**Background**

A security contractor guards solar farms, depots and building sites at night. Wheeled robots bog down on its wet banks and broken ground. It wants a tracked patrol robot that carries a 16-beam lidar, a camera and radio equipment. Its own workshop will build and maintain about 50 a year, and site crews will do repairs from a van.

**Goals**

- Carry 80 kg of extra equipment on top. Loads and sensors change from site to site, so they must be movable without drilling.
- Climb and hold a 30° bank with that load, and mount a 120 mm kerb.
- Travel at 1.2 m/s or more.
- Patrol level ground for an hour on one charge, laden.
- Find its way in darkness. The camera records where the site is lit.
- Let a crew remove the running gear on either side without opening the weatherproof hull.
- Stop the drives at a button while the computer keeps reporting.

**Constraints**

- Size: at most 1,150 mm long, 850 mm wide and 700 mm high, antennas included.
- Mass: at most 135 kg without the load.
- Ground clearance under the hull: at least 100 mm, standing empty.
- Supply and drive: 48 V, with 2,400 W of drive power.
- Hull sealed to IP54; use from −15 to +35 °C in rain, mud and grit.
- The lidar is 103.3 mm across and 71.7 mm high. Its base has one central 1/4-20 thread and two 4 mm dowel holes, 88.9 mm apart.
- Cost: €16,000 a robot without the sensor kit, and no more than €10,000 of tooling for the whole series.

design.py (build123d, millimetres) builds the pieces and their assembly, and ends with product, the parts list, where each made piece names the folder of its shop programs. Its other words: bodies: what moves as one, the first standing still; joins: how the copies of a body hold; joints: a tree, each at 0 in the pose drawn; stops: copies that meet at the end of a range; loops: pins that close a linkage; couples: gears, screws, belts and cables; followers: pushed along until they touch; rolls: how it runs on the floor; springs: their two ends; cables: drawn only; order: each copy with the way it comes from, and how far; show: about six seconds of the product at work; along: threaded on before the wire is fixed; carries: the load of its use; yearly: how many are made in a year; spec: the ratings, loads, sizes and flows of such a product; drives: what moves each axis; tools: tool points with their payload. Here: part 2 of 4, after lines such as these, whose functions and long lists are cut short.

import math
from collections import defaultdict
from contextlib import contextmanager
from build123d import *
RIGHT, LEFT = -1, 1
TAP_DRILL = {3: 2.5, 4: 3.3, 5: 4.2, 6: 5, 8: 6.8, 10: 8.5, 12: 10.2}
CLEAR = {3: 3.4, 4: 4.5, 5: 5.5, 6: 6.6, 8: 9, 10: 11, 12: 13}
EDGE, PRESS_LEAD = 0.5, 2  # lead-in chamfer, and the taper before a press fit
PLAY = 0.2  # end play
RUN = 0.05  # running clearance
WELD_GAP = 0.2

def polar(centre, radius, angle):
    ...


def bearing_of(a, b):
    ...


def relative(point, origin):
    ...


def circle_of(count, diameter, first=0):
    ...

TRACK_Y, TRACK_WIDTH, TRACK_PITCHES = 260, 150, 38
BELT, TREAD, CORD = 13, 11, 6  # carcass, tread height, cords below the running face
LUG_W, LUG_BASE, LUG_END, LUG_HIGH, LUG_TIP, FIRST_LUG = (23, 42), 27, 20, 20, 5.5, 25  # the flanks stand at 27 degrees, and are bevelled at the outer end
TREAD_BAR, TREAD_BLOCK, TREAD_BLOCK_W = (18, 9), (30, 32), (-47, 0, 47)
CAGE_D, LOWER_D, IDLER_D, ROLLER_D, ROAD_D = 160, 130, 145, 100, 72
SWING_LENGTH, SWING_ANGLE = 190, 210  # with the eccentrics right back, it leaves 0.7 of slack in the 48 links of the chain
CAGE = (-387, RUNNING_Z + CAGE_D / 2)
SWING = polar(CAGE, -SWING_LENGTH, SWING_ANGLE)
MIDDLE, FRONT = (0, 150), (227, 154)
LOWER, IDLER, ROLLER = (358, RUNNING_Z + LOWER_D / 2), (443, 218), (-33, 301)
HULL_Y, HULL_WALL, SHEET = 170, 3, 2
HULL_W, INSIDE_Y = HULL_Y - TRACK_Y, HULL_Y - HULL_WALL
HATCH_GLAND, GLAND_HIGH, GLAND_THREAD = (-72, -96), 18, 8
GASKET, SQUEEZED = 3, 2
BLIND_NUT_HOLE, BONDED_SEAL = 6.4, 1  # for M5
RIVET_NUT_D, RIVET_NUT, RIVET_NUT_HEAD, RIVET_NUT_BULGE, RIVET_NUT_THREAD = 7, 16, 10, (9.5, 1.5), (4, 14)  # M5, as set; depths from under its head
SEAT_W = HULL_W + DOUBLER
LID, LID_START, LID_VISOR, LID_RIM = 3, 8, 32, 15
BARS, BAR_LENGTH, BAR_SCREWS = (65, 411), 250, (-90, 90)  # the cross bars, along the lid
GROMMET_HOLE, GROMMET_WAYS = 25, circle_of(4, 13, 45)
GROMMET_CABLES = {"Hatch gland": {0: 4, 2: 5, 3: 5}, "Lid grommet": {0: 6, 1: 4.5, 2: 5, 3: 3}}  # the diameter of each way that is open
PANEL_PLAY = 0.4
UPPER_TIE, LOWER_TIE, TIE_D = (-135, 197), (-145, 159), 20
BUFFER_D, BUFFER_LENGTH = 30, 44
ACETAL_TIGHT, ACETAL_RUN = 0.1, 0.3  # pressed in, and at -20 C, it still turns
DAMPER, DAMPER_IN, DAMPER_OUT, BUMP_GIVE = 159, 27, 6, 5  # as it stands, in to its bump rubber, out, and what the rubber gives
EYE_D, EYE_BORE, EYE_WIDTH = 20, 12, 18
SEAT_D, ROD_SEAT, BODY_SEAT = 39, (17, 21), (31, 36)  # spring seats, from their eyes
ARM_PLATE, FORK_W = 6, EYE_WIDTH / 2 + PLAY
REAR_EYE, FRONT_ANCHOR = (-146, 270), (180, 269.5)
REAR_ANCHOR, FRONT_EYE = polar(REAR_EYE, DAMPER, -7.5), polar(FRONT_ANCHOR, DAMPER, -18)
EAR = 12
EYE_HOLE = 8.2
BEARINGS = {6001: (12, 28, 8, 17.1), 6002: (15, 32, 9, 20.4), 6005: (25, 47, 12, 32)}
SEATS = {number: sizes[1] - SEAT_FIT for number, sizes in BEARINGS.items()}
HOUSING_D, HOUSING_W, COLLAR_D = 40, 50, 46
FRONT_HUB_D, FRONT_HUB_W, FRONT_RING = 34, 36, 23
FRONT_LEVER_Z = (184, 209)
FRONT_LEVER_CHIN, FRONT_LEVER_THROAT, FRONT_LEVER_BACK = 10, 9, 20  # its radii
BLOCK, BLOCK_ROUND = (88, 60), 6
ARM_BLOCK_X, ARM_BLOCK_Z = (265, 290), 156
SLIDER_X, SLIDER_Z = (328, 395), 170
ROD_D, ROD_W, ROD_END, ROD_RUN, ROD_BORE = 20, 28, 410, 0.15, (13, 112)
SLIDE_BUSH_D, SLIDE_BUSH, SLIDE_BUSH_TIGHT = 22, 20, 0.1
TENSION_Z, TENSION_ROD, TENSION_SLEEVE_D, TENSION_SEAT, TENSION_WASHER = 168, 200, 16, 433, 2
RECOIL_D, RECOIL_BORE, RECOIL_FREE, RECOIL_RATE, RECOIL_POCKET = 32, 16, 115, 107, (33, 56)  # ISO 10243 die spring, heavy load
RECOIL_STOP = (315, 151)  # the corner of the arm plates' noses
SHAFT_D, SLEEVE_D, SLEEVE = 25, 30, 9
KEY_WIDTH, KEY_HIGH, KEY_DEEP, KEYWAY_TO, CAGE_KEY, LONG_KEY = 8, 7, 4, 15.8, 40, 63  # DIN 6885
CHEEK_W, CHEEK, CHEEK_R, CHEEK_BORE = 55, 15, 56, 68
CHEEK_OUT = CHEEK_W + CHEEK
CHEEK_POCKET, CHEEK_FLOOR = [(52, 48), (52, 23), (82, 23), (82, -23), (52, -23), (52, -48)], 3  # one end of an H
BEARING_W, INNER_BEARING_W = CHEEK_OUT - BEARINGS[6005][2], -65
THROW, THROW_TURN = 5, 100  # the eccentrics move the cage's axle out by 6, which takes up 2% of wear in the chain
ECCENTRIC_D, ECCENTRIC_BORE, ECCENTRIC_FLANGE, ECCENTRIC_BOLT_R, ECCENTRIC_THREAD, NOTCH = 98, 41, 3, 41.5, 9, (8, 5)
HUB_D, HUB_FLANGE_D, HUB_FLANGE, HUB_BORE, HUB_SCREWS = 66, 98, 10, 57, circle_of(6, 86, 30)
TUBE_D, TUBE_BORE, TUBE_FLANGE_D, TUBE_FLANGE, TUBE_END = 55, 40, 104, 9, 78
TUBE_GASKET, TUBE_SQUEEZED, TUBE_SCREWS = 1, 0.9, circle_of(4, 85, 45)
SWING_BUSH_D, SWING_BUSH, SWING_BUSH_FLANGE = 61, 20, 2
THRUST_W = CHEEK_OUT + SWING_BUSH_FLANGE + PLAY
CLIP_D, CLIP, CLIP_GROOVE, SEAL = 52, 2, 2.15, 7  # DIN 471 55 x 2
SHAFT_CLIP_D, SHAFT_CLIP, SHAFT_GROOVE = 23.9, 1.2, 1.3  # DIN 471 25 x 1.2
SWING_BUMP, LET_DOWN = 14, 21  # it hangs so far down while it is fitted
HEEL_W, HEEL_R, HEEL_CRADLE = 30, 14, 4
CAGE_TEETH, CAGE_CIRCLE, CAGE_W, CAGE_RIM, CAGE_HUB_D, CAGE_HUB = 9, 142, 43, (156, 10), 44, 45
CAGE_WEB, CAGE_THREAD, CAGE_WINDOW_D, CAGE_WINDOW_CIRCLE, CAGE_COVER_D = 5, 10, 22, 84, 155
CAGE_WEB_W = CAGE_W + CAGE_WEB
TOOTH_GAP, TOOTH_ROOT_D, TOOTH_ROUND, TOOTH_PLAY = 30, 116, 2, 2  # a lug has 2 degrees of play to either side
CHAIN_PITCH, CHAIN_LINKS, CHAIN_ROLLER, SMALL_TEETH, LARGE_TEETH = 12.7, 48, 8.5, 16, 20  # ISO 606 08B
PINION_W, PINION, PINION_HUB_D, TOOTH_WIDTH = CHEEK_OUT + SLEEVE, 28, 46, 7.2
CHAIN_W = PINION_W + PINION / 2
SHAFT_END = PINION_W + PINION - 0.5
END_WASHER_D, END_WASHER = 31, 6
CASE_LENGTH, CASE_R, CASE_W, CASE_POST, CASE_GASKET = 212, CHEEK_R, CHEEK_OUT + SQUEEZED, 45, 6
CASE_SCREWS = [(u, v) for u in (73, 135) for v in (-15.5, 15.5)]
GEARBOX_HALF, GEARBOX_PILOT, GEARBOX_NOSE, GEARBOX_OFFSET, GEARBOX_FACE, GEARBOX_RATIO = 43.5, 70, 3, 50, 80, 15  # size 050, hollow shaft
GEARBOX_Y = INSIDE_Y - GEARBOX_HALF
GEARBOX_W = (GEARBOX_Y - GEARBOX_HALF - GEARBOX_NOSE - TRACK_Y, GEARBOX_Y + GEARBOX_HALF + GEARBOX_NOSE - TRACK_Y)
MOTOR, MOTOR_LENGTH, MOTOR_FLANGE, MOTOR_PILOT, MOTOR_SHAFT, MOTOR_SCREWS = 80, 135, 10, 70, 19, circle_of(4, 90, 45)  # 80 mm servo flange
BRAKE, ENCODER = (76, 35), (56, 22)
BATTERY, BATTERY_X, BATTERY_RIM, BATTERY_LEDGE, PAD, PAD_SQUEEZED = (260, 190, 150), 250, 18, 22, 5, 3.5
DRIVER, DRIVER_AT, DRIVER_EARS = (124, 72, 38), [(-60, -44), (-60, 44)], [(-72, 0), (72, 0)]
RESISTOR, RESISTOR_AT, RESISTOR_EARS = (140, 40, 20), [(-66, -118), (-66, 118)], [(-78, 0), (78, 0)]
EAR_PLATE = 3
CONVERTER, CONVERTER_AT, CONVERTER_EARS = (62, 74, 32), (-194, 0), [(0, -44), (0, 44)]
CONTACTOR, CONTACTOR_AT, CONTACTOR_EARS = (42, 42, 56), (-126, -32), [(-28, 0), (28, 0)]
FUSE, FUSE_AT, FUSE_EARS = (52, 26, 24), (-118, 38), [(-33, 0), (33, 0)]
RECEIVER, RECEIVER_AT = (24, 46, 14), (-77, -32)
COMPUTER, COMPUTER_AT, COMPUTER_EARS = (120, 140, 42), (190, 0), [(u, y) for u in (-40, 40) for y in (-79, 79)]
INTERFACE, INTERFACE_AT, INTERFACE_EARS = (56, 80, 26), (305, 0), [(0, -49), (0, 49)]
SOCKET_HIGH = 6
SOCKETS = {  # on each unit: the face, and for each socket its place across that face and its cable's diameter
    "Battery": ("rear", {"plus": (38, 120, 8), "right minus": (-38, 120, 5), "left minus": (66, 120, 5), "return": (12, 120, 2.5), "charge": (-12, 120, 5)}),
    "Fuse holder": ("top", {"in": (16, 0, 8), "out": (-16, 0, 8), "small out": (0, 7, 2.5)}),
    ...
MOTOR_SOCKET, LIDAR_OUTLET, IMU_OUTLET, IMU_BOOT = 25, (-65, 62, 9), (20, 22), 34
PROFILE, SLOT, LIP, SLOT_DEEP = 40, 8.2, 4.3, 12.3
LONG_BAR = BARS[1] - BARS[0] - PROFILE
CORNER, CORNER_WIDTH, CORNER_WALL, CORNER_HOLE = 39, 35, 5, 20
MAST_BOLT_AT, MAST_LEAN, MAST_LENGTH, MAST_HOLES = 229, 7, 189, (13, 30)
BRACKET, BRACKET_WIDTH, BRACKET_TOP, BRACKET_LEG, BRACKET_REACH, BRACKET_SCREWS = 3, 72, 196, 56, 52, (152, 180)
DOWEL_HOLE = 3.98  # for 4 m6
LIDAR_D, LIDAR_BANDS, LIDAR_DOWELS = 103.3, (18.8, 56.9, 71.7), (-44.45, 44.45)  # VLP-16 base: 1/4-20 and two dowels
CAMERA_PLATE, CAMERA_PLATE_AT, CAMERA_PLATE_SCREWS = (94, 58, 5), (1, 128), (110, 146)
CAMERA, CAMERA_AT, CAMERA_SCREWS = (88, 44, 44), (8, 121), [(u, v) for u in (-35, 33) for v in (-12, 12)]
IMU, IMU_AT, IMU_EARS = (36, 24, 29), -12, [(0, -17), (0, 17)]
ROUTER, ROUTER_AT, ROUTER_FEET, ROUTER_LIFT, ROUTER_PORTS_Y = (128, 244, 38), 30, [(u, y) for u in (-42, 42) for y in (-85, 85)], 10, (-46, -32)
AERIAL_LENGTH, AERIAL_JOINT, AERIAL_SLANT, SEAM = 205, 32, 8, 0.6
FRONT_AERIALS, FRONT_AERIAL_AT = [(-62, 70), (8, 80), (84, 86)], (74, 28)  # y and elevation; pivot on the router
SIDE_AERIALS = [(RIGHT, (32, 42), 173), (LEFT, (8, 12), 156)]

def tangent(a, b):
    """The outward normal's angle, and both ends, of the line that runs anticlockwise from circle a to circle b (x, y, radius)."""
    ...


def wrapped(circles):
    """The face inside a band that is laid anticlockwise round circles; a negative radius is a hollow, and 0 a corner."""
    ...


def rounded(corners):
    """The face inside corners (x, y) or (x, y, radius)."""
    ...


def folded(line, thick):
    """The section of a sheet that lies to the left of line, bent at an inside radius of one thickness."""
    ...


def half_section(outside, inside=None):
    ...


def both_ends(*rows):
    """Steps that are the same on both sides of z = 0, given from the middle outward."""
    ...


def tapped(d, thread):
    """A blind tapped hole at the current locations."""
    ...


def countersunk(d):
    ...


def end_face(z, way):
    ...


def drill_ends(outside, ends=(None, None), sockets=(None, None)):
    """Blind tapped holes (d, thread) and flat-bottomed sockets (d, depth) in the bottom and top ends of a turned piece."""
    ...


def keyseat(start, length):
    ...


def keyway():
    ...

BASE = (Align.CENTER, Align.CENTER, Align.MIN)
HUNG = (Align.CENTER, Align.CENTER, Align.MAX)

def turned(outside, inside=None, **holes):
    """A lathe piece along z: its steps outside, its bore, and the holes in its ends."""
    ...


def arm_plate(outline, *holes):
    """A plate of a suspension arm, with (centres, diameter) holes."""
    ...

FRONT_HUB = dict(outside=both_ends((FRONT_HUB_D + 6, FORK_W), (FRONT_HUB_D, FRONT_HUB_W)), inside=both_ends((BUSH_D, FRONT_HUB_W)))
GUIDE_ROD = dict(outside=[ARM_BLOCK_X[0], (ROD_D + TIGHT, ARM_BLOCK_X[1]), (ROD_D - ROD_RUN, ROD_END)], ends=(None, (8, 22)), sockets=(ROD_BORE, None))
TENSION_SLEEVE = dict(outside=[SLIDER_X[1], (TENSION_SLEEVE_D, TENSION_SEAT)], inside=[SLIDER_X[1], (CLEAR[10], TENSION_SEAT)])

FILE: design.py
def make_front_arm_plate():
    """The damper's lever also bears the load of the arm's bump stop. It hooks over the block, and its throat clears the slider at full recoil."""
    (x0, x1), (nose, top), (under, over) = ARM_BLOCK_X, RECOIL_STOP, FRONT_LEVER_Z
    low, high = ARM_BLOCK_Z - BLOCK[1] / 2, ARM_BLOCK_Z + BLOCK[1] / 2
    chin, throat, back = FRONT_LEVER_CHIN, FRONT_LEVER_THROAT, FRONT_LEVER_BACK
    outline = wrapped([(*FRONT, FRONT_RING), (x1 - 9, 114, 3), (nose - 3, 114, 3), (nose - 3, top - 3, 3), (x1, top, 0), (x1, under, 0), (x1 + chin, under + chin, chin),
                       (nose + 5, SLIDER_Z + BLOCK[1] / 2 - 5, -throat), (*FRONT_EYE, EAR), (x1 - 1, over + back, -back), (x0 + 5, over - back, back)])
    with BuildPart() as part:
        extrude(outline, ARM_PLATE, dir=(0, 0, 1))
        with BuildSketch():
            add(rounded([(x0, low - PLAY), (x1 + PLAY, low - PLAY), (x1 + PLAY, high + PLAY), (x0, high + PLAY)]))
            for centre, d in ((FRONT, FRONT_HUB_D + WELD_GAP), (FRONT_EYE, EYE_HOLE)):
                with Locations(centre):
                    Circle(d / 2)
        extrude(amount=ARM_PLATE, mode=Mode.SUBTRACT)
    return part.part


def make_front_hub():
    return turned(**FRONT_HUB)


def tension_block(ends, middle_z, guide_hole, rod_hole):
    """A length of flat bar along z, with the bores for both guide rods and for the tension rod."""
    with BuildPart() as part:
        with BuildSketch():
            with Locations((0, middle_z)):
                RectangleRounded(*BLOCK, BLOCK_ROUND)
            with Locations((-ROD_W, FRONT[1]), (ROD_W, FRONT[1])):
                Circle(guide_hole / 2, mode=Mode.SUBTRACT)
            with Locations((0, TENSION_Z)):
                Circle(rod_hole / 2, mode=Mode.SUBTRACT)
        extrude(amount=ends[1] - ends[0])
    return part.part


def make_arm_block():
    return tension_block(ARM_BLOCK_X, ARM_BLOCK_Z, ROD_D, 10)


def make_slider():
    block = tension_block(SLIDER_X, SLIDER_Z, SLIDE_BUSH_D, CLEAR[10])
    with BuildPart() as part:
        add(block)
        with Locations(Pos(0, TENSION_Z) * end_face(0, -1)):
            Hole(RECOIL_POCKET[0] / 2, RECOIL_POCKET[1])
    return part.part


def make_guide_rod():
    return turned(**GUIDE_ROD)


def make_tension_sleeve():
    return turned(**TENSION_SLEEVE)


def make_carrier_plate():
    low, high, ring = SLIDER_Z - BLOCK[1] / 2 - PLAY, SLIDER_Z + BLOCK[1] / 2 + PLAY, HOUSING_D / 2 + 10
    front, lip, edge = SLIDER_X[1], SLIDER_X[1] - 28, TENSION_SEAT - 2  # the edge leaves room for a ring spanner on the tension nut
    outline = wrapped([(*LOWER, ring), (edge - 14, low - 2, 14), (edge + 10, TENSION_Z + 8, -10), (*IDLER, ring), (lip + 4, high + 10, 4), (lip, high, 0), (front, high, 0), (front, low, 0), (SLIDER_X[0] + 6, low, 0)])
    return arm_plate(outline, ([LOWER, IDLER], HOUSING_D + WELD_GAP))


# ---------------------------------------------------------------- swing arm and drive

TUBE_START, TUBE_PILOT_W, SHAFT_CLIP_W = SEAT_W + TUBE_SQUEEZED, HULL_W + EDGE, INNER_BEARING_W - BEARINGS[6005][2]
PIVOT_TUBE = dict(outside=[TUBE_PILOT_W, (GEARBOX_PILOT, TUBE_START), (TUBE_FLANGE_D, TUBE_START + TUBE_FLANGE), (CHEEK_BORE - 2, -THRUST_W), (TUBE_D - 2 * RUN, THRUST_W), (CLIP_D, THRUST_W + CLIP_GROOVE), (TUBE_D - 2 * RUN, TUBE_END)],
                  inside=[TUBE_PILOT_W, (SEATS[6005], INNER_BEARING_W), (TUBE_BORE, BEARING_W), (SEATS[6005], TUBE_END)])
DRIVE_SHAFT = dict(outside=[GEARBOX_W[0] + 0.5, (SHAFT_D, SHAFT_CLIP_W - SHAFT_GROOVE), (SHAFT_CLIP_D, SHAFT_CLIP_W), (SHAFT_D, INNER_BEARING_W), (SLEEVE_D, BEARING_W), (SHAFT_D, SHAFT_END)],
                   ends=(None, (8, 22)))
CAGE_SHOULDER_W = CAGE_WEB_W - CAGE_HUB
CAGE_AXLE = dict(outside=[0.5 - CHEEK_OUT, (SHAFT_D, -CAGE_SHOULDER_W), (SLEEVE_D, CAGE_SHOULDER_W), (SHAFT_D, SHAFT_END)], ends=((8, 22), (8, 22)))
GEARBOX_KEY_W, CAGE_KEYS_W = GEARBOX_Y - TRACK_Y - LONG_KEY / 2, [s * (CAGE_WEB_W - CAGE_HUB / 2) - CAGE_KEY / 2 for s in (-1, 1)]
DRIVE_KEYSEATS = [(GEARBOX_KEY_W, LONG_KEY), (PINION_W - KEY_WIDTH / 2, PINION + 1.5 * KEY_WIDTH)]
CAGE_KEYSEATS = [*[(w, CAGE_KEY) for w in CAGE_KEYS_W], DRIVE_KEYSEATS[1]]
SHAFT_SLEEVE = dict(outside=[0, (SLEEVE_D, SLEEVE)], inside=[0, (SHAFT_D + RUN, SLEEVE)])
END_WASHER_BLANK = dict(outside=[0, (END_WASHER_D, END_WASHER)], inside=[0, (CLEAR[8], END_WASHER)])
SWING_HUB = dict(outside=both_ends((HUB_D, CHEEK_W - HUB_FLANGE), (HUB_FLANGE_D, CHEEK_W), (CHEEK_BORE - RUN, CHEEK_OUT)), inside=both_ends((HUB_BORE, CHEEK_OUT - SWING_BUSH - 1), (SWING_BUSH_D, CHEEK_OUT)))
SWING_BUSH_STEPS = dict(outside=[-SWING_BUSH, (SWING_BUSH_D + ACETAL_TIGHT, 0), (CHEEK_BORE - 1, SWING_BUSH_FLANGE)], inside=[-SWING_BUSH, (TUBE_D + ACETAL_RUN, SWING_BUSH_FLANGE)])
CAGE_FLANGE = dict(outside=[CAGE_SHOULDER_W, (CAGE_HUB_D, LUG_W[0]), (CAGE_D, CAGE_W + CAGE_RIM[1])], inside=[CAGE_SHOULDER_W, (SHAFT_D, CAGE_WEB_W), (CAGE_RIM[0], CAGE_W + CAGE_RIM[1])])
AXLE_SLEEVE = dict(outside=[0, (SLEEVE_D, BEARING_W - CAGE_WEB_W)], inside=[0, (SHAFT_D + RUN, BEARING_W - CAGE_WEB_W)])
CAGE_HOLES, CAGE_WINDOWS = circle_of(CAGE_TEETH, CAGE_CIRCLE), circle_of(CAGE_TEETH, CAGE_WINDOW_CIRCLE, 180 / CAGE_TEETH)
ECCENTRIC_TOP, ECCENTRIC_BOLT_ANGLE = CHEEK_OUT + ECCENTRIC_FLANGE, 90 - THROW_TURN / 2
ECCENTRIC_BLANK = dict(outside=[CHEEK_W, (CHEEK_BORE - RUN, CHEEK_OUT), (ECCENTRIC_D, ECCENTRIC_TOP)])
ECCENTRIC_BOLTS = {hand: circle_of(2, 2 * ECCENTRIC_BOLT_R, hand * ECCENTRIC_BOLT_ANGLE) for hand in (-1, 1)}  # one pair in each cheek of an arm, so that both turn the same way
ECCENTRIC_HOLES = [(SWING_LENGTH + THROW + u, v) for pair in ECCENTRIC_BOLTS.values() for u, v in pair]


def make_pivot_tube():
    with BuildPart() as part:
        revolve(half_section(**PIVOT_TUBE), Axis.Z)
        with Locations(*TUBE_SCREWS):
            Hole(CLEAR[8] / 2)
    return part.part


def make_tube_gasket():
    with BuildPart() as part:
        with BuildSketch():
            Circle(TUBE_FLANGE_D / 2)
            Circle((GEARBOX_PILOT + PANEL_PLAY) / 2, mode=Mode.SUBTRACT)
            with Locations(*TUBE_SCREWS):
                Circle(EYE_HOLE / 2, mode=Mode.SUBTRACT)
        extrude(amount=TUBE_GASKET)
    return part.part


def keyed_shaft(steps, seats):
    with BuildPart() as part:
        revolve(half_section(steps["outside"]), Axis.Z)
        drill_ends(**steps)
        for start, length in seats:
            keyseat(start, length)
    return part.part


def make_drive_shaft():
    """Its own bearings locate it; the gearbox's hollow shaft floats on the key."""
    return keyed_shaft(DRIVE_SHAFT, DRIVE_KEYSEATS)


def make_cage_axle():
    return keyed_shaft(CAGE_AXLE, CAGE_KEYSEATS)


def make_shaft_sleeve():
    return turned(**SHAFT_SLEEVE)


def make_axle_sleeve():
    return turned(**AXLE_SLEEVE)


def make_end_washer():
    with BuildPart() as part:
        revolve(half_section(**END_WASHER_BLANK), Axis.Z)
        with Locations((0, 0, END_WASHER)):
            countersunk(8)
    return part.part


def make_swing_hub():
    with BuildPart() as part:
        revolve(half_section(**SWING_HUB), Axis.Z)
        with Locations(*HUB_SCREWS):
            Hole(6 / 2)
    return part.part


def make_swing_lever():
    eye, tie, toe = relative(REAR_EYE, SWING), relative(UPPER_TIE, SWING), 8
    reach = math.hypot(*tie)
    meets = bearing_of((0, 0), tie) + SWING_BUMP + 2 * math.degrees(math.asin((BUFFER_D / 2 + toe) / 2 / reach))  # the toe lands on the buffer
    outline = wrapped([(*polar((0, 0), HUB_D / 2 - 1, 108), 0), (*polar((0, 0), HUB_D / 2 - 1, -25), 0), (*polar((0, 0), reach, meets), toe), (*eye, EAR)])
    return arm_plate(outline, ([(0, 0)], HUB_D + WELD_GAP), ([eye], EYE_HOLE))


def make_swing_heel():
    """Its cradle comes up under the lower tie, so that the track's pull can't draw the arm below its place."""
    tie = relative(LOWER_TIE, SWING)
    toe, cradle = (polar(tie, by, bearing_of((0, 0), tie) - 90) for by in (TIE_D / 2 + HEEL_R - HEEL_CRADLE, -PLAY))
    outline = wrapped([(*polar((0, 0), HUB_D / 2 - 1, -5), 0), (*polar((0, 0), HUB_D / 2 - 1, -95), 0), (*toe, HEEL_R)])
    return arm_plate(outline, ([(0, 0)], HUB_D + WELD_GAP), ([cradle], TIE_D + 2 * PLAY))


def make_swing_bush():
    return turned(**SWING_BUSH_STEPS)


def cheek_pocket():
    middle = sum(u for u, _ in CASE_SCREWS) / len(CASE_SCREWS)
    return rounded([(x, y, 6.5) for x, y in CHEEK_POCKET + [(2 * middle - x, y) for x, y in CHEEK_POCKET[::-1]]])


def make_swing_cheek():
    with BuildPart() as part:
        extrude(wrapped([(0, 0, CHEEK_R), (CASE_LENGTH, 0, CHEEK_R)]), CHEEK)
        with Locations((0, 0), (SWING_LENGTH + THROW, 0)):
            Hole(CHEEK_BORE / 2)
        with Locations(*[(x, y, CHEEK) for x, y in ECCENTRIC_HOLES]):
            tapped(6, ECCENTRIC_THREAD)
        with Locations(*[(x, y, CHEEK) for x, y in HUB_SCREWS]):
            countersunk(6)
        with Locations(*CASE_SCREWS):
            Hole(5 / 2)
        extrude(Pos(0, 0, CHEEK_FLOOR) * cheek_pocket(), CHEEK, dir=(0, 0, 1), mode=Mode.SUBTRACT)
    return part.part


def eccentric_cuts():
    """The slots for its bolts, and the notches for a hook spanner, by which both eccentrics are set alike."""
    with BuildSketch() as slots:
        for middle in (90, 270):
            SlotArc(Edge.make_circle(ECCENTRIC_BOLT_R, start_angle=middle - THROW_TURN / 2, end_angle=middle + THROW_TURN / 2), CLEAR[6])
    wide, deep = NOTCH
    return slots.faces(), [wrapped([(s * (ECCENTRIC_D / 2 + out), 0, wide / 2) for out in (wide / 2 - deep, wide)]) for s in (-1, 1)]


def make_eccentric():
    slots, notches = eccentric_cuts()
    with BuildPart() as part:
        revolve(half_section(**ECCENTRIC_BLANK), Axis.Z)
        with Locations((-THROW, 0, ECCENTRIC_TOP)):
            CounterBoreHole(ECCENTRIC_BORE / 2, SEATS[6005] / 2, ECCENTRIC_TOP - BEARING_W)
            CounterSinkHole(ECCENTRIC_BORE / 2, SEATS[6005] / 2 + EDGE, counter_sink_angle=90)
        extrude([*slots, *notches], ECCENTRIC_TOP, dir=(0, 0, 1), mode=Mode.SUBTRACT)
    return part.part


def cage_teeth():
    with BuildSketch() as teeth:
        Circle(CAGE_D / 2)
        Circle(TOOTH_ROOT_D / 2, mode=Mode.SUBTRACT)
        with PolarLocations(CAGE_D / 2, CAGE_TEETH, 180 / CAGE_TEETH):
            Rectangle(2 * TOOTH_GAP, TOOTH_GAP, mode=Mode.SUBTRACT)
        fillet(teeth.vertices(), TOOTH_ROUND)
    return teeth.sketch


def make_cage_flange():
    """Half of the sprocket, with the teeth for one row of lugs. The belt lies on their crests, so that its cords run at 60 pitch.
    A tooth passes clear down a lug's flank and then drives it at its root; dirt falls inward through the gaps."""
    teeth = cage_teeth()
    with BuildPart() as part:
        revolve(half_section(**CAGE_FLANGE), Axis.Z)
        with BuildSketch():
            Circle(CAGE_D)
            Circle(CAGE_HUB_D / 2, mode=Mode.SUBTRACT)
            add(teeth, mode=Mode.SUBTRACT)
        extrude(amount=CAGE_W, mode=Mode.SUBTRACT)
        keyway()
        with Locations(*[(x, y, CAGE_WEB_W) for x, y in CAGE_HOLES]):
            Hole(6 / 2, CAGE_THREAD)
            Hole(TAP_DRILL[6] / 2)
        with Locations(*CAGE_WINDOWS):
            Hole(CAGE_WINDOW_D / 2)
    return part.part


def make_cage_cover():
    """It lies in the flange's rim and closes the windows, so that no stone jams between them and the cheek."""
    with BuildPart() as part:
        with BuildSketch():
            Circle(CAGE_COVER_D / 2)
            Circle((SLEEVE_D + PANEL_PLAY) / 2, mode=Mode.SUBTRACT)
            with Locations(*CAGE_HOLES):
                Circle(CLEAR[6] / 2, mode=Mode.SUBTRACT)
        extrude(amount=SHEET)
    return part.part


def make_case_face():
    with BuildPart() as part:
        extrude(wrapped([(0, 0, CASE_R), (CASE_LENGTH, 0, CASE_R)]), SHEET)
        with Locations(*CASE_SCREWS):
            Hole(CLEAR[5] / 2)
    return part.part


def make_case_gasket():
    with BuildPart() as part:
        with BuildSketch():
            with Locations((CASE_LENGTH / 2, 0)):
                SlotCenterToCenter(CASE_LENGTH, 2 * CASE_R)
                SlotCenterToCenter(CASE_LENGTH, 2 * (CASE_R - CASE_GASKET), mode=Mode.SUBTRACT)
        extrude(amount=GASKET)
    return part.part


CASE_DEPTH, CASE_SEAM = CHEEK_OUT + CASE_POST - CASE_W, 0.4


def make_case_band():
    with BuildPart() as part:
        with BuildSketch():
            with Locations((CASE_LENGTH / 2, 0)):
                SlotCenterToCenter(CASE_LENGTH, 2 * CASE_R)
                SlotCenterToCenter(CASE_LENGTH, 2 * (CASE_R - SHEET), mode=Mode.SUBTRACT)
                Rectangle(CASE_SEAM, 2 * CASE_R, align=(Align.CENTER, Align.MIN), mode=Mode.SUBTRACT)  # welded seam
        extrude(amount=CASE_DEPTH)
    return part.part


# ---------------------------------------------------------------- sensor frame

PROFILE_ROUND, PROFILE_CORE, PROFILE_CELL = 1.5, 6.8, (14.8, 6.4)
PROFILE_SLOT = [(PROFILE / 2 - deep, half) for deep, half in ((0, SLOT / 2), (LIP, SLOT / 2), (LIP, 9.8), (7, 9.8), (SLOT_DEEP, 4.5))]


def profile_bar(length):
    with BuildPart() as part:
        with BuildSketch():
            RectangleRounded(PROFILE, PROFILE, PROFILE_ROUND)
            Circle(PROFILE_CORE / 2, mode=Mode.SUBTRACT)
            with PolarLocations(0, 4):
                add(rounded(PROFILE_SLOT + [(x, -y) for x, y in PROFILE_SLOT[::-1]]), mode=Mode.SUBTRACT)
            with GridLocations(2 * PROFILE_CELL[0], 2 * PROFILE_CELL[0], 2, 2):
                Rectangle(PROFILE_CELL[1], PROFILE_CELL[1], mode=Mode.SUBTRACT)
        extrude(amount=length)
    return part.part


def make_cross_bar():
    return profile_bar(BAR_LENGTH)


def make_long_bar():
    return profile_bar(LONG_BAR)


def make_mast():
    bar = profile_bar(MAST_LENGTH)
    with BuildPart() as part:
        add(bar)
        with Locations(*[Pos(0, 0, z) * Rot(90, 0, 0) for z in MAST_HOLES]):
            Hole(EYE_HOLE / 2)
    return part.part


MAST_Y = PROFILE  # beside the long bar
BRACKET_Y = MAST_Y + PROFILE / 2 + BRACKET


def make_lidar_bracket():
    with BuildPart() as part:
        extrude(Plane.YZ * folded([(BRACKET_Y, BRACKET_TOP - BRACKET_LEG), (BRACKET_Y, BRACKET_TOP), (-BRACKET_REACH, BRACKET_TOP)], BRACKET), BRACKET_WIDTH / 2, both=True)
        with Locations(*[Pos(0, BRACKET_Y, z) * Rot(-90, 0, 0) for z in BRACKET_SCREWS]):
            Hole(CLEAR[8] / 2, BRACKET)
        with Locations((0, 0, BRACKET_TOP)):
            Hole(7 / 2, BRACKET)
        with Locations(*[(0, y, BRACKET_TOP) for y in LIDAR_DOWELS]):
            Hole(DOWEL_HOLE / 2, BRACKET)
    return part.part


def make_camera_plate():
    with BuildPart() as part:
        with BuildSketch():
            with Locations(CAMERA_PLATE_AT):
                RectangleRounded(*CAMERA_PLATE[:2], 2)
            with Locations(*[(CAMERA_AT[0] + u, CAMERA_AT[1] + v) for u, v in CAMERA_SCREWS]):
                Circle(CLEAR[3] / 2, mode=Mode.SUBTRACT)
        extrude(amount=CAMERA_PLATE[2])
        with Locations(*[(0, v, CAMERA_PLATE[2]) for v in CAMERA_PLATE_SCREWS]):
            countersunk(5)
    return part.part


# ---------------------------------------------------------------- bought parts

HEADS = {"ISO4762": {3: (5.5, 3, 2.5), 4: (7, 4, 3), 5: (8.5, 5, 4), 6: (10, 6, 5), 8: (13, 8, 6)},  # diameter, height, key
         "ISO7380": {3: (5.7, 1.65, 2), 4: (7.6, 2.2, 2.5), 5: (9.5, 2.75, 3), 6: (10.5, 3.3, 4), 6.35: (11.1, 3.4, 4), 8: (14, 4.4, 5)},
         "ISO10642": {5: (11.2, 3.1, 3), 6: (13.44, 3.72, 4), 8: (17.92, 4.96, 5)}}
FLANGES = {5: (11.8, 1), 6: (13.6, 1.2)}  # of ISO 7380-2 screws and DIN 6926 nuts: diameter and height


def spun(*points):
    """The half section through (radius, z) points."""
    return Plane.XZ * rounded(list(points))


def hexagon(across_flats, z0, z1, mode=Mode.ADD):
    extrude(Pos(0, 0, z0) * rounded(circle_of(6, across_flats / math.cos(math.pi / 6))), z1 - z0, dir=(0, 0, 1), mode=mode)


def make_screw(standard, d, length):
    head, high, key = HEADS[standard][d]
    shank = [(0, -length), (0.42 * d, -length), (d / 2, 0.08 * d - length)]
    crown = {"ISO4762": [(d / 2, 0), (head / 2, 0), (head / 2, 0.9 * high), (head / 2 - 0.1 * high, high), (0, high)],
             "ISO7380": [(d / 2, 0), (head / 2, 0), (head / 2, 0.15 * high), (0.42 * head, 0.55 * high), (0.24 * head, high), (0, high)],
             "ISO10642": [(d / 2, -high), (head / 2, 0), (0, 0)]}[standard]
    with BuildPart() as part:
        revolve(spun(*shank, *crown), Axis.Z)
        hexagon(key, crown[-1][1] - 0.55 * high, crown[-1][1], Mode.SUBTRACT)
    return part.part


def make_flanged_screw(d, length):
    screw = make_screw("ISO7380", d, length)
    with BuildPart() as part:
        add(screw)
        Cylinder(FLANGES[d][0] / 2, FLANGES[d][1], align=BASE)
    return part.part


def make_hexagon_bolt(d, length, across_flats, high):
    with BuildPart() as part:
        Cylinder(d / 2, length, align=HUNG)
        hexagon(across_flats, 0, high)
    return part.part


def make_threaded_rod(d, length):
    with BuildPart() as part:
        Cylinder(d / 2, length, align=HUNG)
    return part.part


def make_nut(d, across_flats, high, insert=0):
    with BuildPart() as part:
        hexagon(across_flats, 0, high)
        if insert:
            Cylinder(0.46 * across_flats, high + insert, align=BASE)
        Hole(d / 2)
    return part.part


FLANGE_NUT, WELD_STUD, WELD_STUD_FOOT = 7.1, 12, (6.5, 0.8)


def make_flange_nut():
    nut = make_nut(5, 8, FLANGE_NUT - 2, 2)
    with BuildPart() as part:
        add(nut)
        Cylinder(FLANGES[5][0] / 2, FLANGES[5][1], align=BASE)
        Hole(5 / 2)
    return part.part


def make_weld_stud():
    stud = make_peg(5, WELD_STUD)
    with BuildPart() as part:
        add(stud)
        Cylinder(WELD_STUD_FOOT[0] / 2, WELD_STUD_FOOT[1], align=BASE)
    return part.part


def make_ring(bore, outside, high):
    with BuildPart() as part:
        Cylinder(outside / 2, high, align=BASE)
        Hole(bore / 2)
    return part.part


def make_peg(d, length):
    with BuildPart() as part:
        Cylinder(d / 2, length, align=BASE)
        chamfer(part.edges().filter_by(GeomType.CIRCLE).sort_by(Axis.Z)[-1], 0.1 * d)
    return part.part


def make_inner_ring(number):
    bore, _, width, shoulder = BEARINGS[number]
    return make_ring(bore, shoulder, width)


def make_outer_ring(number):
    _, outside, width, shoulder = BEARINGS[number]
    return make_ring(shoulder + 0.2, outside, width)


BLIND_SHANK, BLIND_THREAD = 1, 8.5
SPACER_STUD, SPACER_THREAD = 8, 12


def make_blind_nut():
    with BuildPart() as part:
        Cylinder(8 / 2, 10.2, align=BASE)
        Cylinder(BLIND_NUT_HOLE / 2, BLIND_SHANK, align=HUNG)
        with Locations(end_face(-BLIND_SHANK, -1)):
            Hole(5 / 2, BLIND_THREAD)
    return part.part


def make_cover_nut():
    """A closed rivet nut, as set. Its head stands through the gasket, so that the cover is screwed down on steel."""
    with BuildPart() as part:
        Cylinder(RIVET_NUT_HEAD / 2, SQUEEZED, align=BASE)
        Cylinder(RIVET_NUT_D / 2, RIVET_NUT, align=HUNG)
        Cylinder((RIVET_NUT_D + PLAY) / 2, SHEET, align=HUNG)
        with Locations((0, 0, -SHEET)):
            Cylinder(RIVET_NUT_BULGE[0] / 2, RIVET_NUT_BULGE[1], align=HUNG)
        with Locations((0, 0, SQUEEZED)):
            CounterBoreHole(5 / 2, CLEAR[5] / 2, SQUEEZED + RIVET_NUT_THREAD[0], SQUEEZED + RIVET_NUT_THREAD[1])
    return part.part


def make_hexagon_spacer():
    with BuildPart() as part:
        hexagon(8, 0, CASE_POST)
        Cylinder(5 / 2, SPACER_STUD, align=HUNG)
        with Locations((0, 0, CASE_POST)):
            Hole(5 / 2, SPACER_THREAD)
    return part.part


def make_clip(groove, outside, thick, gap):
    with BuildPart() as part:
        Cylinder(outside / 2, thick, align=BASE)
        Hole(groove / 2)
        Box(outside, gap, thick, align=(Align.MIN, Align.CENTER, Align.MIN), mode=Mode.SUBTRACT)
    return part.part


def make_key(length):
    with BuildPart() as part:
        with BuildSketch():
            SlotOverall(length, KEY_WIDTH)
        extrude(amount=KEY_HIGH)
    return part.part


def make_square_key():
    with BuildPart() as part:
        Box(PINION, KEY_WIDTH, KEY_HIGH, align=BASE)
    return part.part


def loop_of(circles, pitch_radii):
    """A closed band round circles as (length at its pitch line, place at a share of that length) parts; a place has x along the band and y inward."""
    runs = [tangent(a, b) for a, b in zip(circles, circles[1:] + circles[:1])]
    parts = []
    for (normal, a, b), circle, radius, after in zip(runs, circles[1:] + circles[:1], pitch_radii[1:] + pitch_radii[:1], runs[1:] + runs[:1]):
        sweep = (after[0] - normal) % 360
        parts.append((math.dist(a, b), lambda f, a=a, b=b, n=normal: (*polar(a, f * math.dist(a, b), n + 90), n + 90)))
        parts.append((math.radians(sweep) * radius, lambda f, c=circle, n=normal, s=sweep: (*polar(c, c[2], n + f * s), n + f * s + 90)))
    return parts


def along(parts, distance):
    distance %= sum(length for length, _ in parts)
    for length, place in parts:
        if distance <= length:
            return place(distance / length)
        distance -= length


TRACK_WHEELS = [(*CAGE, CAGE_D / 2), (*LOWER, LOWER_D / 2), (*IDLER, IDLER_D / 2), (*ROLLER, ROLLER_D / 2)]
TRACK_LOOP = loop_of(TRACK_WHEELS, [r + CORD for *_, r in TRACK_WHEELS])
TRACK_PITCH = sum(length for length, _ in TRACK_LOOP) / TRACK_PITCHES
LUG = [(LUG_BASE / 2, 0, 0), (0, LUG_HIGH - LUG_TIP, LUG_TIP), (-LUG_BASE / 2, 0, 0)]
CAGE_ANGLE = along(TRACK_LOOP, FIRST_LUG - TRACK_PITCH)[2] - 90 - 180 / CAGE_TEETH + TOOTH_PLAY  # of the tooth that bears on the first lug behind the ground run


def make_track():
    sunk, top = 3, -BELT - TREAD
    with BuildPart() as lugs:
        for w in (LUG_W[0], -LUG_W[1]):
            extrude(Pos(0, 0, w) * wrapped(LUG + [(-LUG_BASE / 2, -sunk, 0), (LUG_BASE / 2, -sunk, 0)]), LUG_W[1] - LUG_W[0], dir=(0, 0, 1))
        with BuildSketch(Plane.XZ) as plan:
            Rectangle(LUG_BASE, 2 * LUG_W[1])
            chamfer(plan.vertices(), (LUG_BASE - LUG_END) / 2)
        extrude(amount=LUG_HIGH + sunk, both=True, mode=Mode.INTERSECT)
    with BuildPart() as blocks:
        long, wide = TREAD_BLOCK[0] / 2, TREAD_BLOCK[1] / 2
        for w in TREAD_BLOCK_W:
            outline = rounded([(-long, w - wide / 2), (-long / 2, w - wide), (long / 2, w - wide), (long, w - wide / 2), (long, w + wide / 2), (long / 2, w + wide), (-long / 2, w + wide), (-long, w + wide / 2)])
            extrude(Plane.XZ.offset(BELT - sunk) * outline, TREAD + sunk - 1, dir=(0, -1, 0))
    with BuildPart() as bar:
        foot, crest = TREAD_BAR[0] / 2, TREAD_BAR[1] / 2
        extrude(rounded([(-foot, sunk - BELT), (-foot, -BELT + 1), (-crest, top), (crest, top), (foot, -BELT + 1), (foot, sunk - BELT)]), TRACK_WIDTH / 2, both=True)
    stations = [[along(TRACK_LOOP, FIRST_LUG + (k + half) * TRACK_PITCH) for k in range(TRACK_PITCHES)] for half in (0, 0.5)]
    with BuildPart() as part:
        with BuildSketch():
            add(wrapped([(x, z, r + BELT) for x, z, r in TRACK_WHEELS]))
            add(wrapped(TRACK_WHEELS), mode=Mode.SUBTRACT)
        extrude(amount=TRACK_WIDTH / 2, both=True)
        for places, solids in zip(stations, (lugs.solids() + blocks.solids(), bar.solids())):
            with Locations(*[Pos(x, z) * Rot(0, 0, angle) for x, z, angle in places]):
                add(solids)
    return part.part


def pitch_radius(teeth):
    return CHAIN_PITCH / 2 / math.sin(math.pi / teeth)


def chain_rollers():
    """The rollers' centres, starting from the first that lies in a gap of the large sprocket, whose gaps are in step with its keyway."""
    loop = loop_of([(*SWING, pitch_radius(SMALL_TEETH)), (*CAGE, pitch_radius(LARGE_TEETH))], [n * CHAIN_PITCH / 2 / math.pi for n in (SMALL_TEETH, LARGE_TEETH)])
    run = (CHAIN_LINKS * CHAIN_PITCH - loop[1][0] - loop[3][0]) / 2
    loop = [(length if k % 2 else run, place) for k, (length, place) in enumerate(loop)]
    first = run + (CAGE_ANGLE + 90 - loop[1][1](0)[2]) % (360 / LARGE_TEETH) / 360 * LARGE_TEETH * CHAIN_PITCH
    return [along(loop, first + k * CHAIN_PITCH)[:2] for k in range(CHAIN_LINKS)]


ROLLERS = chain_rollers()
DRIVE_ANGLE = bearing_of(SWING, max(ROLLERS))

def make_chain():
    with BuildPart() as part:
        with Locations(*ROLLERS):
            Cylinder(CHAIN_ROLLER / 2, 14)
        for first, w in ((0, 3.9), (1, 5.6)):  # inner and outer links
            with BuildSketch(Plane.XY.offset(w), Plane.XY.offset(-w - 1.6)):
                add([wrapped([(*ROLLERS[k - 1], 5.6), (*ROLLERS[k], 5.6)]) for k in range(first, CHAIN_LINKS, 2)])
            extrude(amount=1.6)
    return part.part


def make_chain_sprocket(teeth):
    r = pitch_radius(teeth)
    with BuildPart() as part:
        with BuildSketch(Plane.XY.offset(CHAIN_W - PINION_W)):
            Circle(r + 3.5)
            with PolarLocations(r, teeth):
                add(wrapped([(0, 0, CHAIN_ROLLER / 2 + 0.1), (5, -8, 0), (5, 8, 0)]), mode=Mode.SUBTRACT)
        extrude(amount=TOOTH_WIDTH / 2, both=True)
        Cylinder(PINION_HUB_D / 2, PINION, align=BASE)
        Hole(SHAFT_D / 2)
        keyway()
    return part.part


PISTON, CYLINDER_BORE, CYLINDER_D, DAMPER_ROD, GLAND = 5, 20, 26, 10, 5
CYLINDER_END = BODY_SEAT[0] + 4 + BUMP_GIVE + DAMPER_IN + DAMPER_OUT + PISTON + GLAND  # from the body's eye
BUMP_D, BUMP = 24, (ROD_SEAT[1] + 4, DAMPER - CYLINDER_END - DAMPER_IN)  # from the rod's eye


def round_along_x(d, x0, x1, mode=Mode.ADD):
    with Locations(Pos(x0, 0, 0) * Rot(0, 90, 0)):
        Cylinder(d / 2, x1 - x0, align=BASE, mode=mode)


def damper_end(neck):
    return wrapped([(0, 0, EYE_D / 2), (neck, 3 - EYE_D / 2, 0), (neck, EYE_D / 2 - 3, 0)])


def make_damper_body():
    with BuildPart() as part:
        extrude(damper_end(BODY_SEAT[0] - 4), EYE_WIDTH / 2, both=True)
        Hole(EYE_BORE / 2)
        round_along_x(CYLINDER_D - 2, -EYE_D, BODY_SEAT[0], Mode.INTERSECT)  # the collar passes over it
        round_along_x(CYLINDER_D, BODY_SEAT[0] - 4, CYLINDER_END)
        round_along_x(CYLINDER_BORE, BODY_SEAT[0] + 4, CYLINDER_END - GLAND, Mode.SUBTRACT)
        round_along_x(DAMPER_ROD + RUN, BODY_SEAT[1], CYLINDER_END, Mode.SUBTRACT)
    return part.part


def make_damper_rod():
    crown = DAMPER - BODY_SEAT[0] - 4 - BUMP_GIVE - DAMPER_IN
    with BuildPart() as part:
        extrude(damper_end(ROD_SEAT[0]), EYE_WIDTH / 2, both=True)
        Hole(EYE_BORE / 2)
        round_along_x(SEAT_D, *ROD_SEAT)
        round_along_x(CYLINDER_D, ROD_SEAT[0], BUMP[0])
        round_along_x(DAMPER_ROD, ROD_SEAT[1], crown)
        round_along_x(CYLINDER_BORE - RUN, crown - PISTON, crown)
    return part.part


GEAR_R, PINION_R, QUILL_D, OUTPUT_D = 37, 12, 30, 40


def make_gearbox():
    with BuildPart() as part:
        with BuildSketch():
            with Locations((0, 12)):
                RectangleRounded(120, 144, 10)
        extrude(amount=GEARBOX_HALF, both=True)
        Cylinder(GEARBOX_PILOT / 2, 2 * (GEARBOX_HALF + GEARBOX_NOSE) - 1)
        with Locations((0, GEARBOX_OFFSET, 0)):
            round_along_x(62, 50, GEARBOX_FACE)
            with Locations((GEARBOX_FACE - 6, 0, 0)):
                Box(12, MOTOR, MOTOR)
            round_along_x(2 * PINION_R + 0.2, -45, 30, Mode.SUBTRACT)
            round_along_x(QUILL_D + 0.1, 29.9, GEARBOX_FACE, Mode.SUBTRACT)
            with Locations(Pos(GEARBOX_FACE, 0, 0) * Rot(0, 90, 0)):
                Hole(MOTOR_PILOT / 2, 4)
                with Locations(*MOTOR_SCREWS):
                    Hole(6 / 2, 12)
        Cylinder(GEAR_R + 1.5, 24.2, mode=Mode.SUBTRACT)
        Hole((OUTPUT_D + 0.1) / 2)
        with Locations(end_face(GEARBOX_HALF, 1), end_face(-GEARBOX_HALF, -1)):
            with Locations(*TUBE_SCREWS):
                Hole(8 / 2, 18)
    return part.part


def make_gearbox_output():
    with BuildPart() as part:
        Cylinder(OUTPUT_D / 2, 2 * (GEARBOX_HALF + GEARBOX_NOSE))
        Cylinder(GEAR_R, 24)
        Hole(SHAFT_D / 2)
        keyway()
    return part.part


def motor_shaft(mode):
    Cylinder(MOTOR_SHAFT / 2, 35, align=BASE, mode=mode)
    with Locations((MOTOR_SHAFT / 2, 0, 0)):
        Box(5, 6, 35, align=BASE, mode=mode)  # its 6 x 6 key


def make_gearbox_input():
    with BuildPart() as part:
        with Locations((0, 0, 5)):
            Cylinder(QUILL_D / 2, GEARBOX_FACE - 35, align=BASE)
            Cylinder(PINION_R, GEARBOX_FACE + 39.9, align=BASE)
        motor_shaft(Mode.SUBTRACT)
    return part.part


UNIT_SIZES = {"Battery": BATTERY, "Fuse holder": FUSE, "Contactor": CONTACTOR, "Converter": CONVERTER, "Motor driver": DRIVER, "Brake resistor": RESISTOR,
              "Receiver": RECEIVER, "Computer": COMPUTER, "Lidar interface": INTERFACE}
MOTOR_SOCKETS = {piece: Pos(0, -d / 2 - SOCKET_HIGH, -z) * Rot(90, 0, 0) for piece, d, z in (("Motor stator", MOTOR, MOTOR_LENGTH - MOTOR_SOCKET), ("Motor brake", BRAKE[0], 22), ("Motor encoder", ENCODER[0], 11))}


def socket_frame(unit, name):
    """At the mouth of a socket, with z along its cable."""
    (face, table), size = SOCKETS[unit], UNIT_SIZES[unit]
    u, v, _ = table[name]
    return Pos(u, v, size[2] + SOCKET_HIGH) if face == "top" else Pos(-size[0] / 2 - SOCKET_HIGH, u, v) * Rot(0, -90, 0)


def socket(frame, d, deep=10):
    with Locations(frame):
        Box(d + 3, d + 3, SOCKET_HIGH + deep, align=HUNG)


def sockets(unit):
    for name, (*_, d) in SOCKETS[unit][1].items():
        socket(socket_frame(unit, name), d)


MOTOR_CORE, TAIL_SHAFT = (44, 20, 115), 12  # the rotor's diameter, and its ends behind the flange


def make_motor_stator():
    with BuildPart() as part:
        with BuildSketch():
            RectangleRounded(MOTOR, MOTOR, 4)
        extrude(amount=-MOTOR_LENGTH)
        Cylinder(MOTOR_PILOT / 2, 3, align=BASE)
        with Locations(*MOTOR_SCREWS):
            Hole(CLEAR[6] / 2)
        with Locations(*[(1.13 * x, 1.13 * y, -MOTOR_FLANGE) for x, y in MOTOR_SCREWS]):
            Box(21, 21, MOTOR_LENGTH, align=HUNG, mode=Mode.SUBTRACT)
        with Locations((0, 0, 0.1 - MOTOR_CORE[1])):
            Cylinder(MOTOR_CORE[0] / 2 + 0.5, MOTOR_CORE[2] - MOTOR_CORE[1] + 0.2, align=HUNG, mode=Mode.SUBTRACT)
        Hole((MOTOR_SHAFT + 0.1) / 2)
        socket(MOTOR_SOCKETS["Motor stator"], 16)
    return part.part


def make_motor_rotor():
    with BuildPart() as part:
        Cylinder(MOTOR_SHAFT / 2, MOTOR_LENGTH, align=HUNG)
        Cylinder(TAIL_SHAFT / 2, MOTOR_LENGTH + BRAKE[1] + ENCODER[1] - 6, align=HUNG)
        Cylinder(MOTOR_SHAFT / 2, 35, align=BASE)
        with Locations((MOTOR_SHAFT / 2, 0, 7)):
            Box(5, 6, 25, align=BASE)
        for d, top, high in ((MOTOR_CORE[0], MOTOR_CORE[1], MOTOR_CORE[2] - MOTOR_CORE[1]), (60, MOTOR_LENGTH + 4, 5), (40, MOTOR_LENGTH + BRAKE[1] + 8, 1)):  # magnets, brake disc, code disc
            with Locations((0, 0, -top)):
                Cylinder(d / 2, high, align=HUNG)
    return part.part


def make_motor_brake():
    d, long = BRAKE[0] / 2, BRAKE[1]
    with BuildPart() as part:
        revolve(spun((10, 0), (d, 0), (d, -long), (7, -long), (7, -9.2), (31, -9.2), (31, -3.8), (10, -3.8)), Axis.Z)
        socket(MOTOR_SOCKETS["Motor brake"], 6)
    return part.part


def make_motor_encoder():
    with BuildPart() as part:
        Cylinder(ENCODER[0] / 2, ENCODER[1], align=HUNG)
        Hole(ENCODER[0] / 2 - 4, ENCODER[1] - 3)
        socket(MOTOR_SOCKETS["Motor encoder"], 8, 2)
    return part.part


def make_box(size, ears=(), hole=0, fins=0, corner=3, unit=None):
    """A bought electrical unit: its case, the ears that it is screwed down by, cooling ribs and sockets."""
    with BuildPart() as part:
        with BuildSketch():
            RectangleRounded(*size[:2], corner)
        extrude(amount=size[2])
        if fins:
            with Locations((0, 0, size[2])), GridLocations(0, size[1] / fins, 1, fins - 1):
                Box(size[0], 0.5 * size[1] / fins, 10, mode=Mode.SUBTRACT)
        for x, y in ears:
            root = (x, 0) if abs(y) > size[1] / 2 else (0, y)
            extrude(wrapped([(*root, hole + EDGE), (x, y, hole + EDGE)]), EAR_PLATE, dir=(0, 0, 1))
        if ears:
            with Locations(*ears):
                Hole(hole / 2)
        if unit:
            sockets(unit)
    return part.part


def make_battery():
    with BuildPart() as part:
        Box(*BATTERY, align=BASE)
        fillet(part.edges(), 5)
        sockets("Battery")
    return part.part


PANEL_DEPTH, STERN_DEPTH, STOP_DEPTH, AERIAL_DEPTH, ISOLATOR_DEPTH = 28, 14, 40, 14, 38
PANEL_NUTS = {12: (15, 3, 1), 16: (19, 3, 1), 19: (22, 3, 1), 22: (25, 3, 1), 25: (30, 4, 1.5), 40: (46, 5, 1.5)}  # across flats, height, pitch
TERMINAL, ISOLATOR_TERMINALS = 18, {"in": (0, 11, 14), "out": (0, -11, 14), "small in": (-14, 0, 6), "small out": (14, 0, 6)}  # studs in their boots: place and diameter


def panel_part(d, *outside, depth=PANEL_DEPTH):
    """A part with a threaded barrel that goes through a panel at z = 0."""
    with BuildPart() as part:
        revolve(spun((0, -depth), (d / 2, -depth), (d / 2, 0), *outside), Axis.Z)
    return part.part


def make_panel_nut(d):
    return make_nut(d, *PANEL_NUTS[d][:2])


def make_stop_switch():
    return panel_part(22, (14, 0), (14, 4), (9, 4), (9, 7), (0, 7), depth=STOP_DEPTH)


def make_stop_button():
    with BuildPart() as part:
        revolve(spun((0, 7), (9, 7), (9, 10), (14, 12), (14, 18, 3), (0, 19)), Axis.Z)
    return part.part


def make_key_switch():
    barrel = panel_part(19, (12, 0), (12, 3), (9, 6), (0, 6))
    with BuildPart() as part:
        add(barrel)
        with BuildSketch(Plane.XZ):
            with Locations((0, 11)):
                RectangleRounded(20, 12, 4)
            with Locations((0, 13)):
                Circle(2, mode=Mode.SUBTRACT)
        extrude(amount=2, both=True)
        with Locations((0, 0, 23)):
            Torus(8, 0.7, rotation=(0, 90, 0))  # key ring
    return part.part


def make_start_button():
    return panel_part(16, (9.5, 0), (9.5, 1.5), (8, 2.5), (6, 2.5), (6, 5), (0, 5))


def make_gauge():
    barrel = panel_part(22, (14, 0), (14, 1), (0, 1))
    with BuildPart() as part:
        add(barrel)
        Box(34, 60, 3, align=BASE)
        with Locations((0, 0, 3)):
            Box(24, 48, 1, mode=Mode.SUBTRACT)
    return part.part


def make_tail_aerial():
    rings = [point for z in (66, 69, 72) for point in ((7.5, z), (7, z + 0.5), (7.5, z + 1))]
    whip = panel_part(12, (8, 0), (8, 4), (5, 4), (5, 10), (6, 10), (6, 30), (5, 30), (5, 31), (6, 31), (6, 54), (7.5, 60), *rings, (7.5, 156, 6), (0, 156), depth=AERIAL_DEPTH)
    with BuildPart() as part:
        add(whip)
        with Locations((-6, 0, 38)):
            Box(6, 5, 14, mode=Mode.SUBTRACT)  # the knuckle's slot
    return part.part


def make_isolator():
    body = panel_part(40, (25, 0), (25, 4), (17, 6), (12, 8), (12, 24), (4, 24), (4, 16), (8, 16), (8, 12), (0, 12), depth=ISOLATOR_DEPTH)
    with BuildPart() as part:
        add(body)
        for u, y, d in ISOLATOR_TERMINALS.values():
            with Locations((u, y, -ISOLATOR_DEPTH)):
                Cylinder(d / 2, TERMINAL, align=HUNG)
    return part.part


def make_isolator_key():
    with BuildPart() as part:
        revolve(spun((0, 12), (4, 12), (4, 24), (6, 24), (6, 32), (0, 32)), Axis.Z)
        with Locations((0, 0, 12)):
            Box(3, 15, 4, align=BASE)  # bayonet pin
        with Locations((0, 0, 30)):
            Box(8, 40, 12, align=BASE)
    return part.part


def make_charge_socket():
    return panel_part(19, (13, 0), (13, 3), (11, 3), (11, 20), (9, 22), (0, 22), depth=STERN_DEPTH)


def make_tow_eye():
    shank = panel_part(8, (10, 0), (10, 4), (7, 7), (0, 7), depth=13)
    with BuildPart() as part:
        add(shank)
        with Locations((0, 0, 18.5)):
            Torus(14, 4, rotation=(90, 0, 0))
    return part.part


LEAD_OUT = {"Hatch gland": (-GLAND_THREAD, GLAND_HIGH), "Lid grommet": (-LID - 4, 3)}  # their ends, from the outer face of the sheet


def cable_ways(name):
    for k, d in GROMMET_CABLES[name].items():
        with Locations(GROMMET_WAYS[k]):
            Hole(d / 2)


def make_lid_grommet():
    r, (low, high) = GROMMET_HOLE / 2, LEAD_OUT["Lid grommet"]
    with BuildPart() as part:
        revolve(spun((0, high), (r + 1, high), (r + 3, 0), (r, 0), (r, -LID), (r + 1, -LID), (r - 1, low), (0, low)), Axis.Z)
        cable_ways("Lid grommet")
    return part.part


def make_hatch_gland():
    r = GROMMET_HOLE / 2
    with BuildPart() as part:
        revolve(spun((0, GLAND_HIGH), (r + 1, GLAND_HIGH, 3), (r + 1, 0), (r, 0), (r, -GLAND_THREAD), (0, -GLAND_THREAD)), Axis.Z)
        hexagon(30, 0, 3)
        hexagon(30, 6, 14)
        cable_ways("Hatch gland")
    return part.part


SLOT_NUT = (16, 6)  # length and thickness


def make_slot_nut(d):
    long, thick = SLOT_NUT
    with BuildPart() as part:
        extrude(Plane.YZ * rounded([(-9.4, 0), (9.4, 0), (9.4, -2.6), (6, -thick), (-6, -thick), (-9.4, -2.6)]), long / 2, both=True)
        Hole(d / 2)
    return part.part


def make_corner_bracket():
    with BuildPart() as part:
        extrude(Plane.XZ * rounded([(0, 0), (CORNER, 0), (CORNER, CORNER_WALL), (CORNER_WALL, CORNER), (0, CORNER)]), CORNER_WIDTH / 2, both=True)
        with Locations((CORNER_WALL, 0, CORNER_WALL)):
            Box(CORNER, CORNER_WIDTH - 6, CORNER, align=(Align.MIN, Align.CENTER, Align.MIN), mode=Mode.SUBTRACT)
        with Locations(Pos(CORNER_HOLE, 0, 0), Pos(0, 0, CORNER_HOLE) * Rot(0, 90, 0)):
            Hole(CLEAR[8] / 2)
    return part.part


def make_lidar_base():
    with BuildPart() as part:
        Cylinder(LIDAR_D / 2, LIDAR_BANDS[0], align=BASE)
        chamfer(part.edges().sort_by(Axis.Z)[0], 1.5)
        Cylinder(5, LIDAR_BANDS[1], align=BASE)
        with Locations(Rot(0, 0, LIDAR_OUTLET[0]) * Pos(0, 0, LIDAR_OUTLET[2])):
            round_along_x(9, 40, LIDAR_OUTLET[1])
            with BuildSketch(Plane.YZ.offset(LIDAR_D / 2 - 2), mode=Mode.PRIVATE) as gland:
                RegularPolygon(11 / 2, 6, major_radius=False)
            add(extrude(gland.sketch, 7, mode=Mode.PRIVATE))
        with Locations(end_face(0, -1)):
            Hole(6.35 / 2, 8)
            with Locations(*[(0, y) for y in LIDAR_DOWELS]):
                Hole(4.1 / 2, 6)
    return part.part


def make_lidar_window():
    return make_ring(LIDAR_D - 6, LIDAR_D - 1.5, LIDAR_BANDS[1] - LIDAR_BANDS[0])


def make_lidar_cap():
    with BuildPart() as part:
        Cylinder(LIDAR_D / 2, LIDAR_BANDS[2] - LIDAR_BANDS[1], align=BASE)
        fillet(part.edges().sort_by(Axis.Z)[-1], 2)
    return part.part


def make_lidar_rotor():
    with BuildPart() as part:
        Cylinder(44, LIDAR_BANDS[1] - LIDAR_BANDS[0] - 0.2, align=BASE)
        with Locations((44, 0, 19)):
            Box(16, 60, 28, mode=Mode.SUBTRACT)  # lens face
        Hole(10.1 / 2)
    return part.part


C_MOUNT = 25.4  # 1 inch x 32


def make_camera():
    long, wide, high = CAMERA
    with BuildPart() as part:
        Box(*CAMERA)
        chamfer(part.edges().filter_by(Axis.X), 1.5)
        with BuildSketch(*[Plane.YZ.offset(end * (long / 2 - 4)) for end in (-1, 1)]):  # the seams of its end caps
            Rectangle(wide, high)
            RectangleRounded(wide - 2 * SEAM, high - 2 * SEAM, 4, mode=Mode.SUBTRACT)
        extrude(amount=SEAM / 2, both=True, mode=Mode.SUBTRACT)
        with Locations((0, -wide / 2, 4 - high / 2)):
            Box(long - 8, 2 * SEAM, SEAM, mode=Mode.SUBTRACT)  # and of its cover
        with BuildSketch(Plane.XZ.offset(wide / 2)):  # the cover's screw heads
            with Locations(*CAMERA_SCREWS):
                Circle(2.8)
                Circle(2.3, mode=Mode.SUBTRACT)
                RegularPolygon(1, 6)
        extrude(amount=-1, mode=Mode.SUBTRACT)
        with Locations(Pos(long / 2, 0, 0) * Rot(0, 90, 0)):
            Hole(C_MOUNT / 2, 6)
        with Locations(*[Pos(u, wide / 2, v) * Rot(-90, 0, 0) for u, v in CAMERA_SCREWS], *[Pos(IMU_AT + u, y, high / 2) for u, y in IMU_EARS]):
            Hole(3 / 2, 7)
        with Locations((0, 8, -5)):
            round_along_x(9.5, -long / 2 - 22, 0)  # BNC socket
    return part.part


def make_camera_terminal():
    return make_box((12, 16, 12), corner=1)


def make_lens():
    with BuildPart() as part:
        revolve(spun((0, -4), (C_MOUNT / 2, -4), (C_MOUNT / 2, 0), (18.5, 0), (18.5, 9), (21, 9), (21, 19), (20, 19), (20, 23), (21, 23), (21, 33), (20, 33), (20, 44), (24, 48),
                     (30.5, 52), (30.5, 59), (29.5, 59), (29.5, 61), (30.5, 61), (30.5, 75), (27.5, 75), (25, 68), (14, 71), (0, 72)), Axis.Z)
        with Locations((0, 0, 14), (0, 0, 28)), PolarLocations(21, 36):
            Box(1.2, 1.6, 8, mode=Mode.SUBTRACT)  # the ribs of the iris and focus rings
    return part.part


def make_inertial_sensor():
    case = make_box(IMU, IMU_EARS, CLEAR[3])
    with BuildPart() as part:
        add(case)
        with BuildSketch(Plane.XY.offset(IMU[2] / 2)):  # the seam of its lid
            Rectangle(*IMU[:2])
            RectangleRounded(IMU[0] - 2 * SEAM, IMU[1] - 2 * SEAM, 3, mode=Mode.SUBTRACT)
        extrude(amount=SEAM, mode=Mode.SUBTRACT)
        with Locations((0, 0, IMU[2])), GridLocations(IMU[0] - 10, IMU[1], 2, 2):
            Cylinder(2, IMU[2] - EAR_PLATE, align=HUNG, mode=Mode.SUBTRACT)  # flutes
        with Locations((0, 0, IMU_OUTLET[1])):
            round_along_x(8, -IMU[0] / 2 - IMU_OUTLET[0], 0)
    return part.part


def make_plug_boot():
    with BuildPart() as part:
        revolve(spun((0, 0), (5, 0, 1), (5, 0.4 * IMU_BOOT), (3.5, IMU_BOOT), (0, IMU_BOOT)), Axis.Z)
    return part.part


AERIAL_STUD, AERIAL_KNUCKLE = (6.35, 7), 6  # RP-SMA, 1/4-36
ROUTER_SOCKETS = [(Pos(FRONT_AERIAL_AT[0], y + AERIAL_KNUCKLE, FRONT_AERIAL_AT[1]), RIGHT, up) for y, up in FRONT_AERIALS]
ROUTER_SOCKETS += [(Pos(x, side * ROUTER[1] / 2, z), side, up) for side, (x, z), up in SIDE_AERIALS]
ROUTER_PORTS = [Pos(-ROUTER[0] / 2 - SOCKET_HIGH, y, 21) * Rot(0, -90, 0) for y in ROUTER_PORTS_Y]


def make_router():
    with BuildPart() as part:
        with BuildSketch(Plane.XY.offset(ROUTER_LIFT)):
            RectangleRounded(*ROUTER[:2], 22)
        extrude(amount=ROUTER[2])
        with BuildSketch(Plane.XZ):
            add(rounded([(-ROUTER[0] / 2, ROUTER_LIFT + 18), (-10, ROUTER_LIFT + ROUTER[2]), (-ROUTER[0] / 2, ROUTER_LIFT + ROUTER[2])]))
        extrude(amount=ROUTER[1], both=True, mode=Mode.SUBTRACT)
        with Locations(*ROUTER_FEET):
            Cylinder(6, ROUTER_LIFT, align=BASE)
            with Locations(end_face(0, -1)):
                Hole(4 / 2, 9)
        for mouth in ROUTER_PORTS:
            socket(mouth, 5)
        for place, side, _ in ROUTER_SOCKETS:
            with Locations(place * Rot(-90 * side, 0, 0)):
                if place.position.X == FRONT_AERIAL_AT[0]:
                    with Locations((-4, 0, 0)):
                        Box(20, 14, 12, align=HUNG)
                else:
                    Cylinder(6, 10, align=HUNG)
                Hole(AERIAL_STUD[0] / 2, AERIAL_STUD[1] + 1)
    return part.part
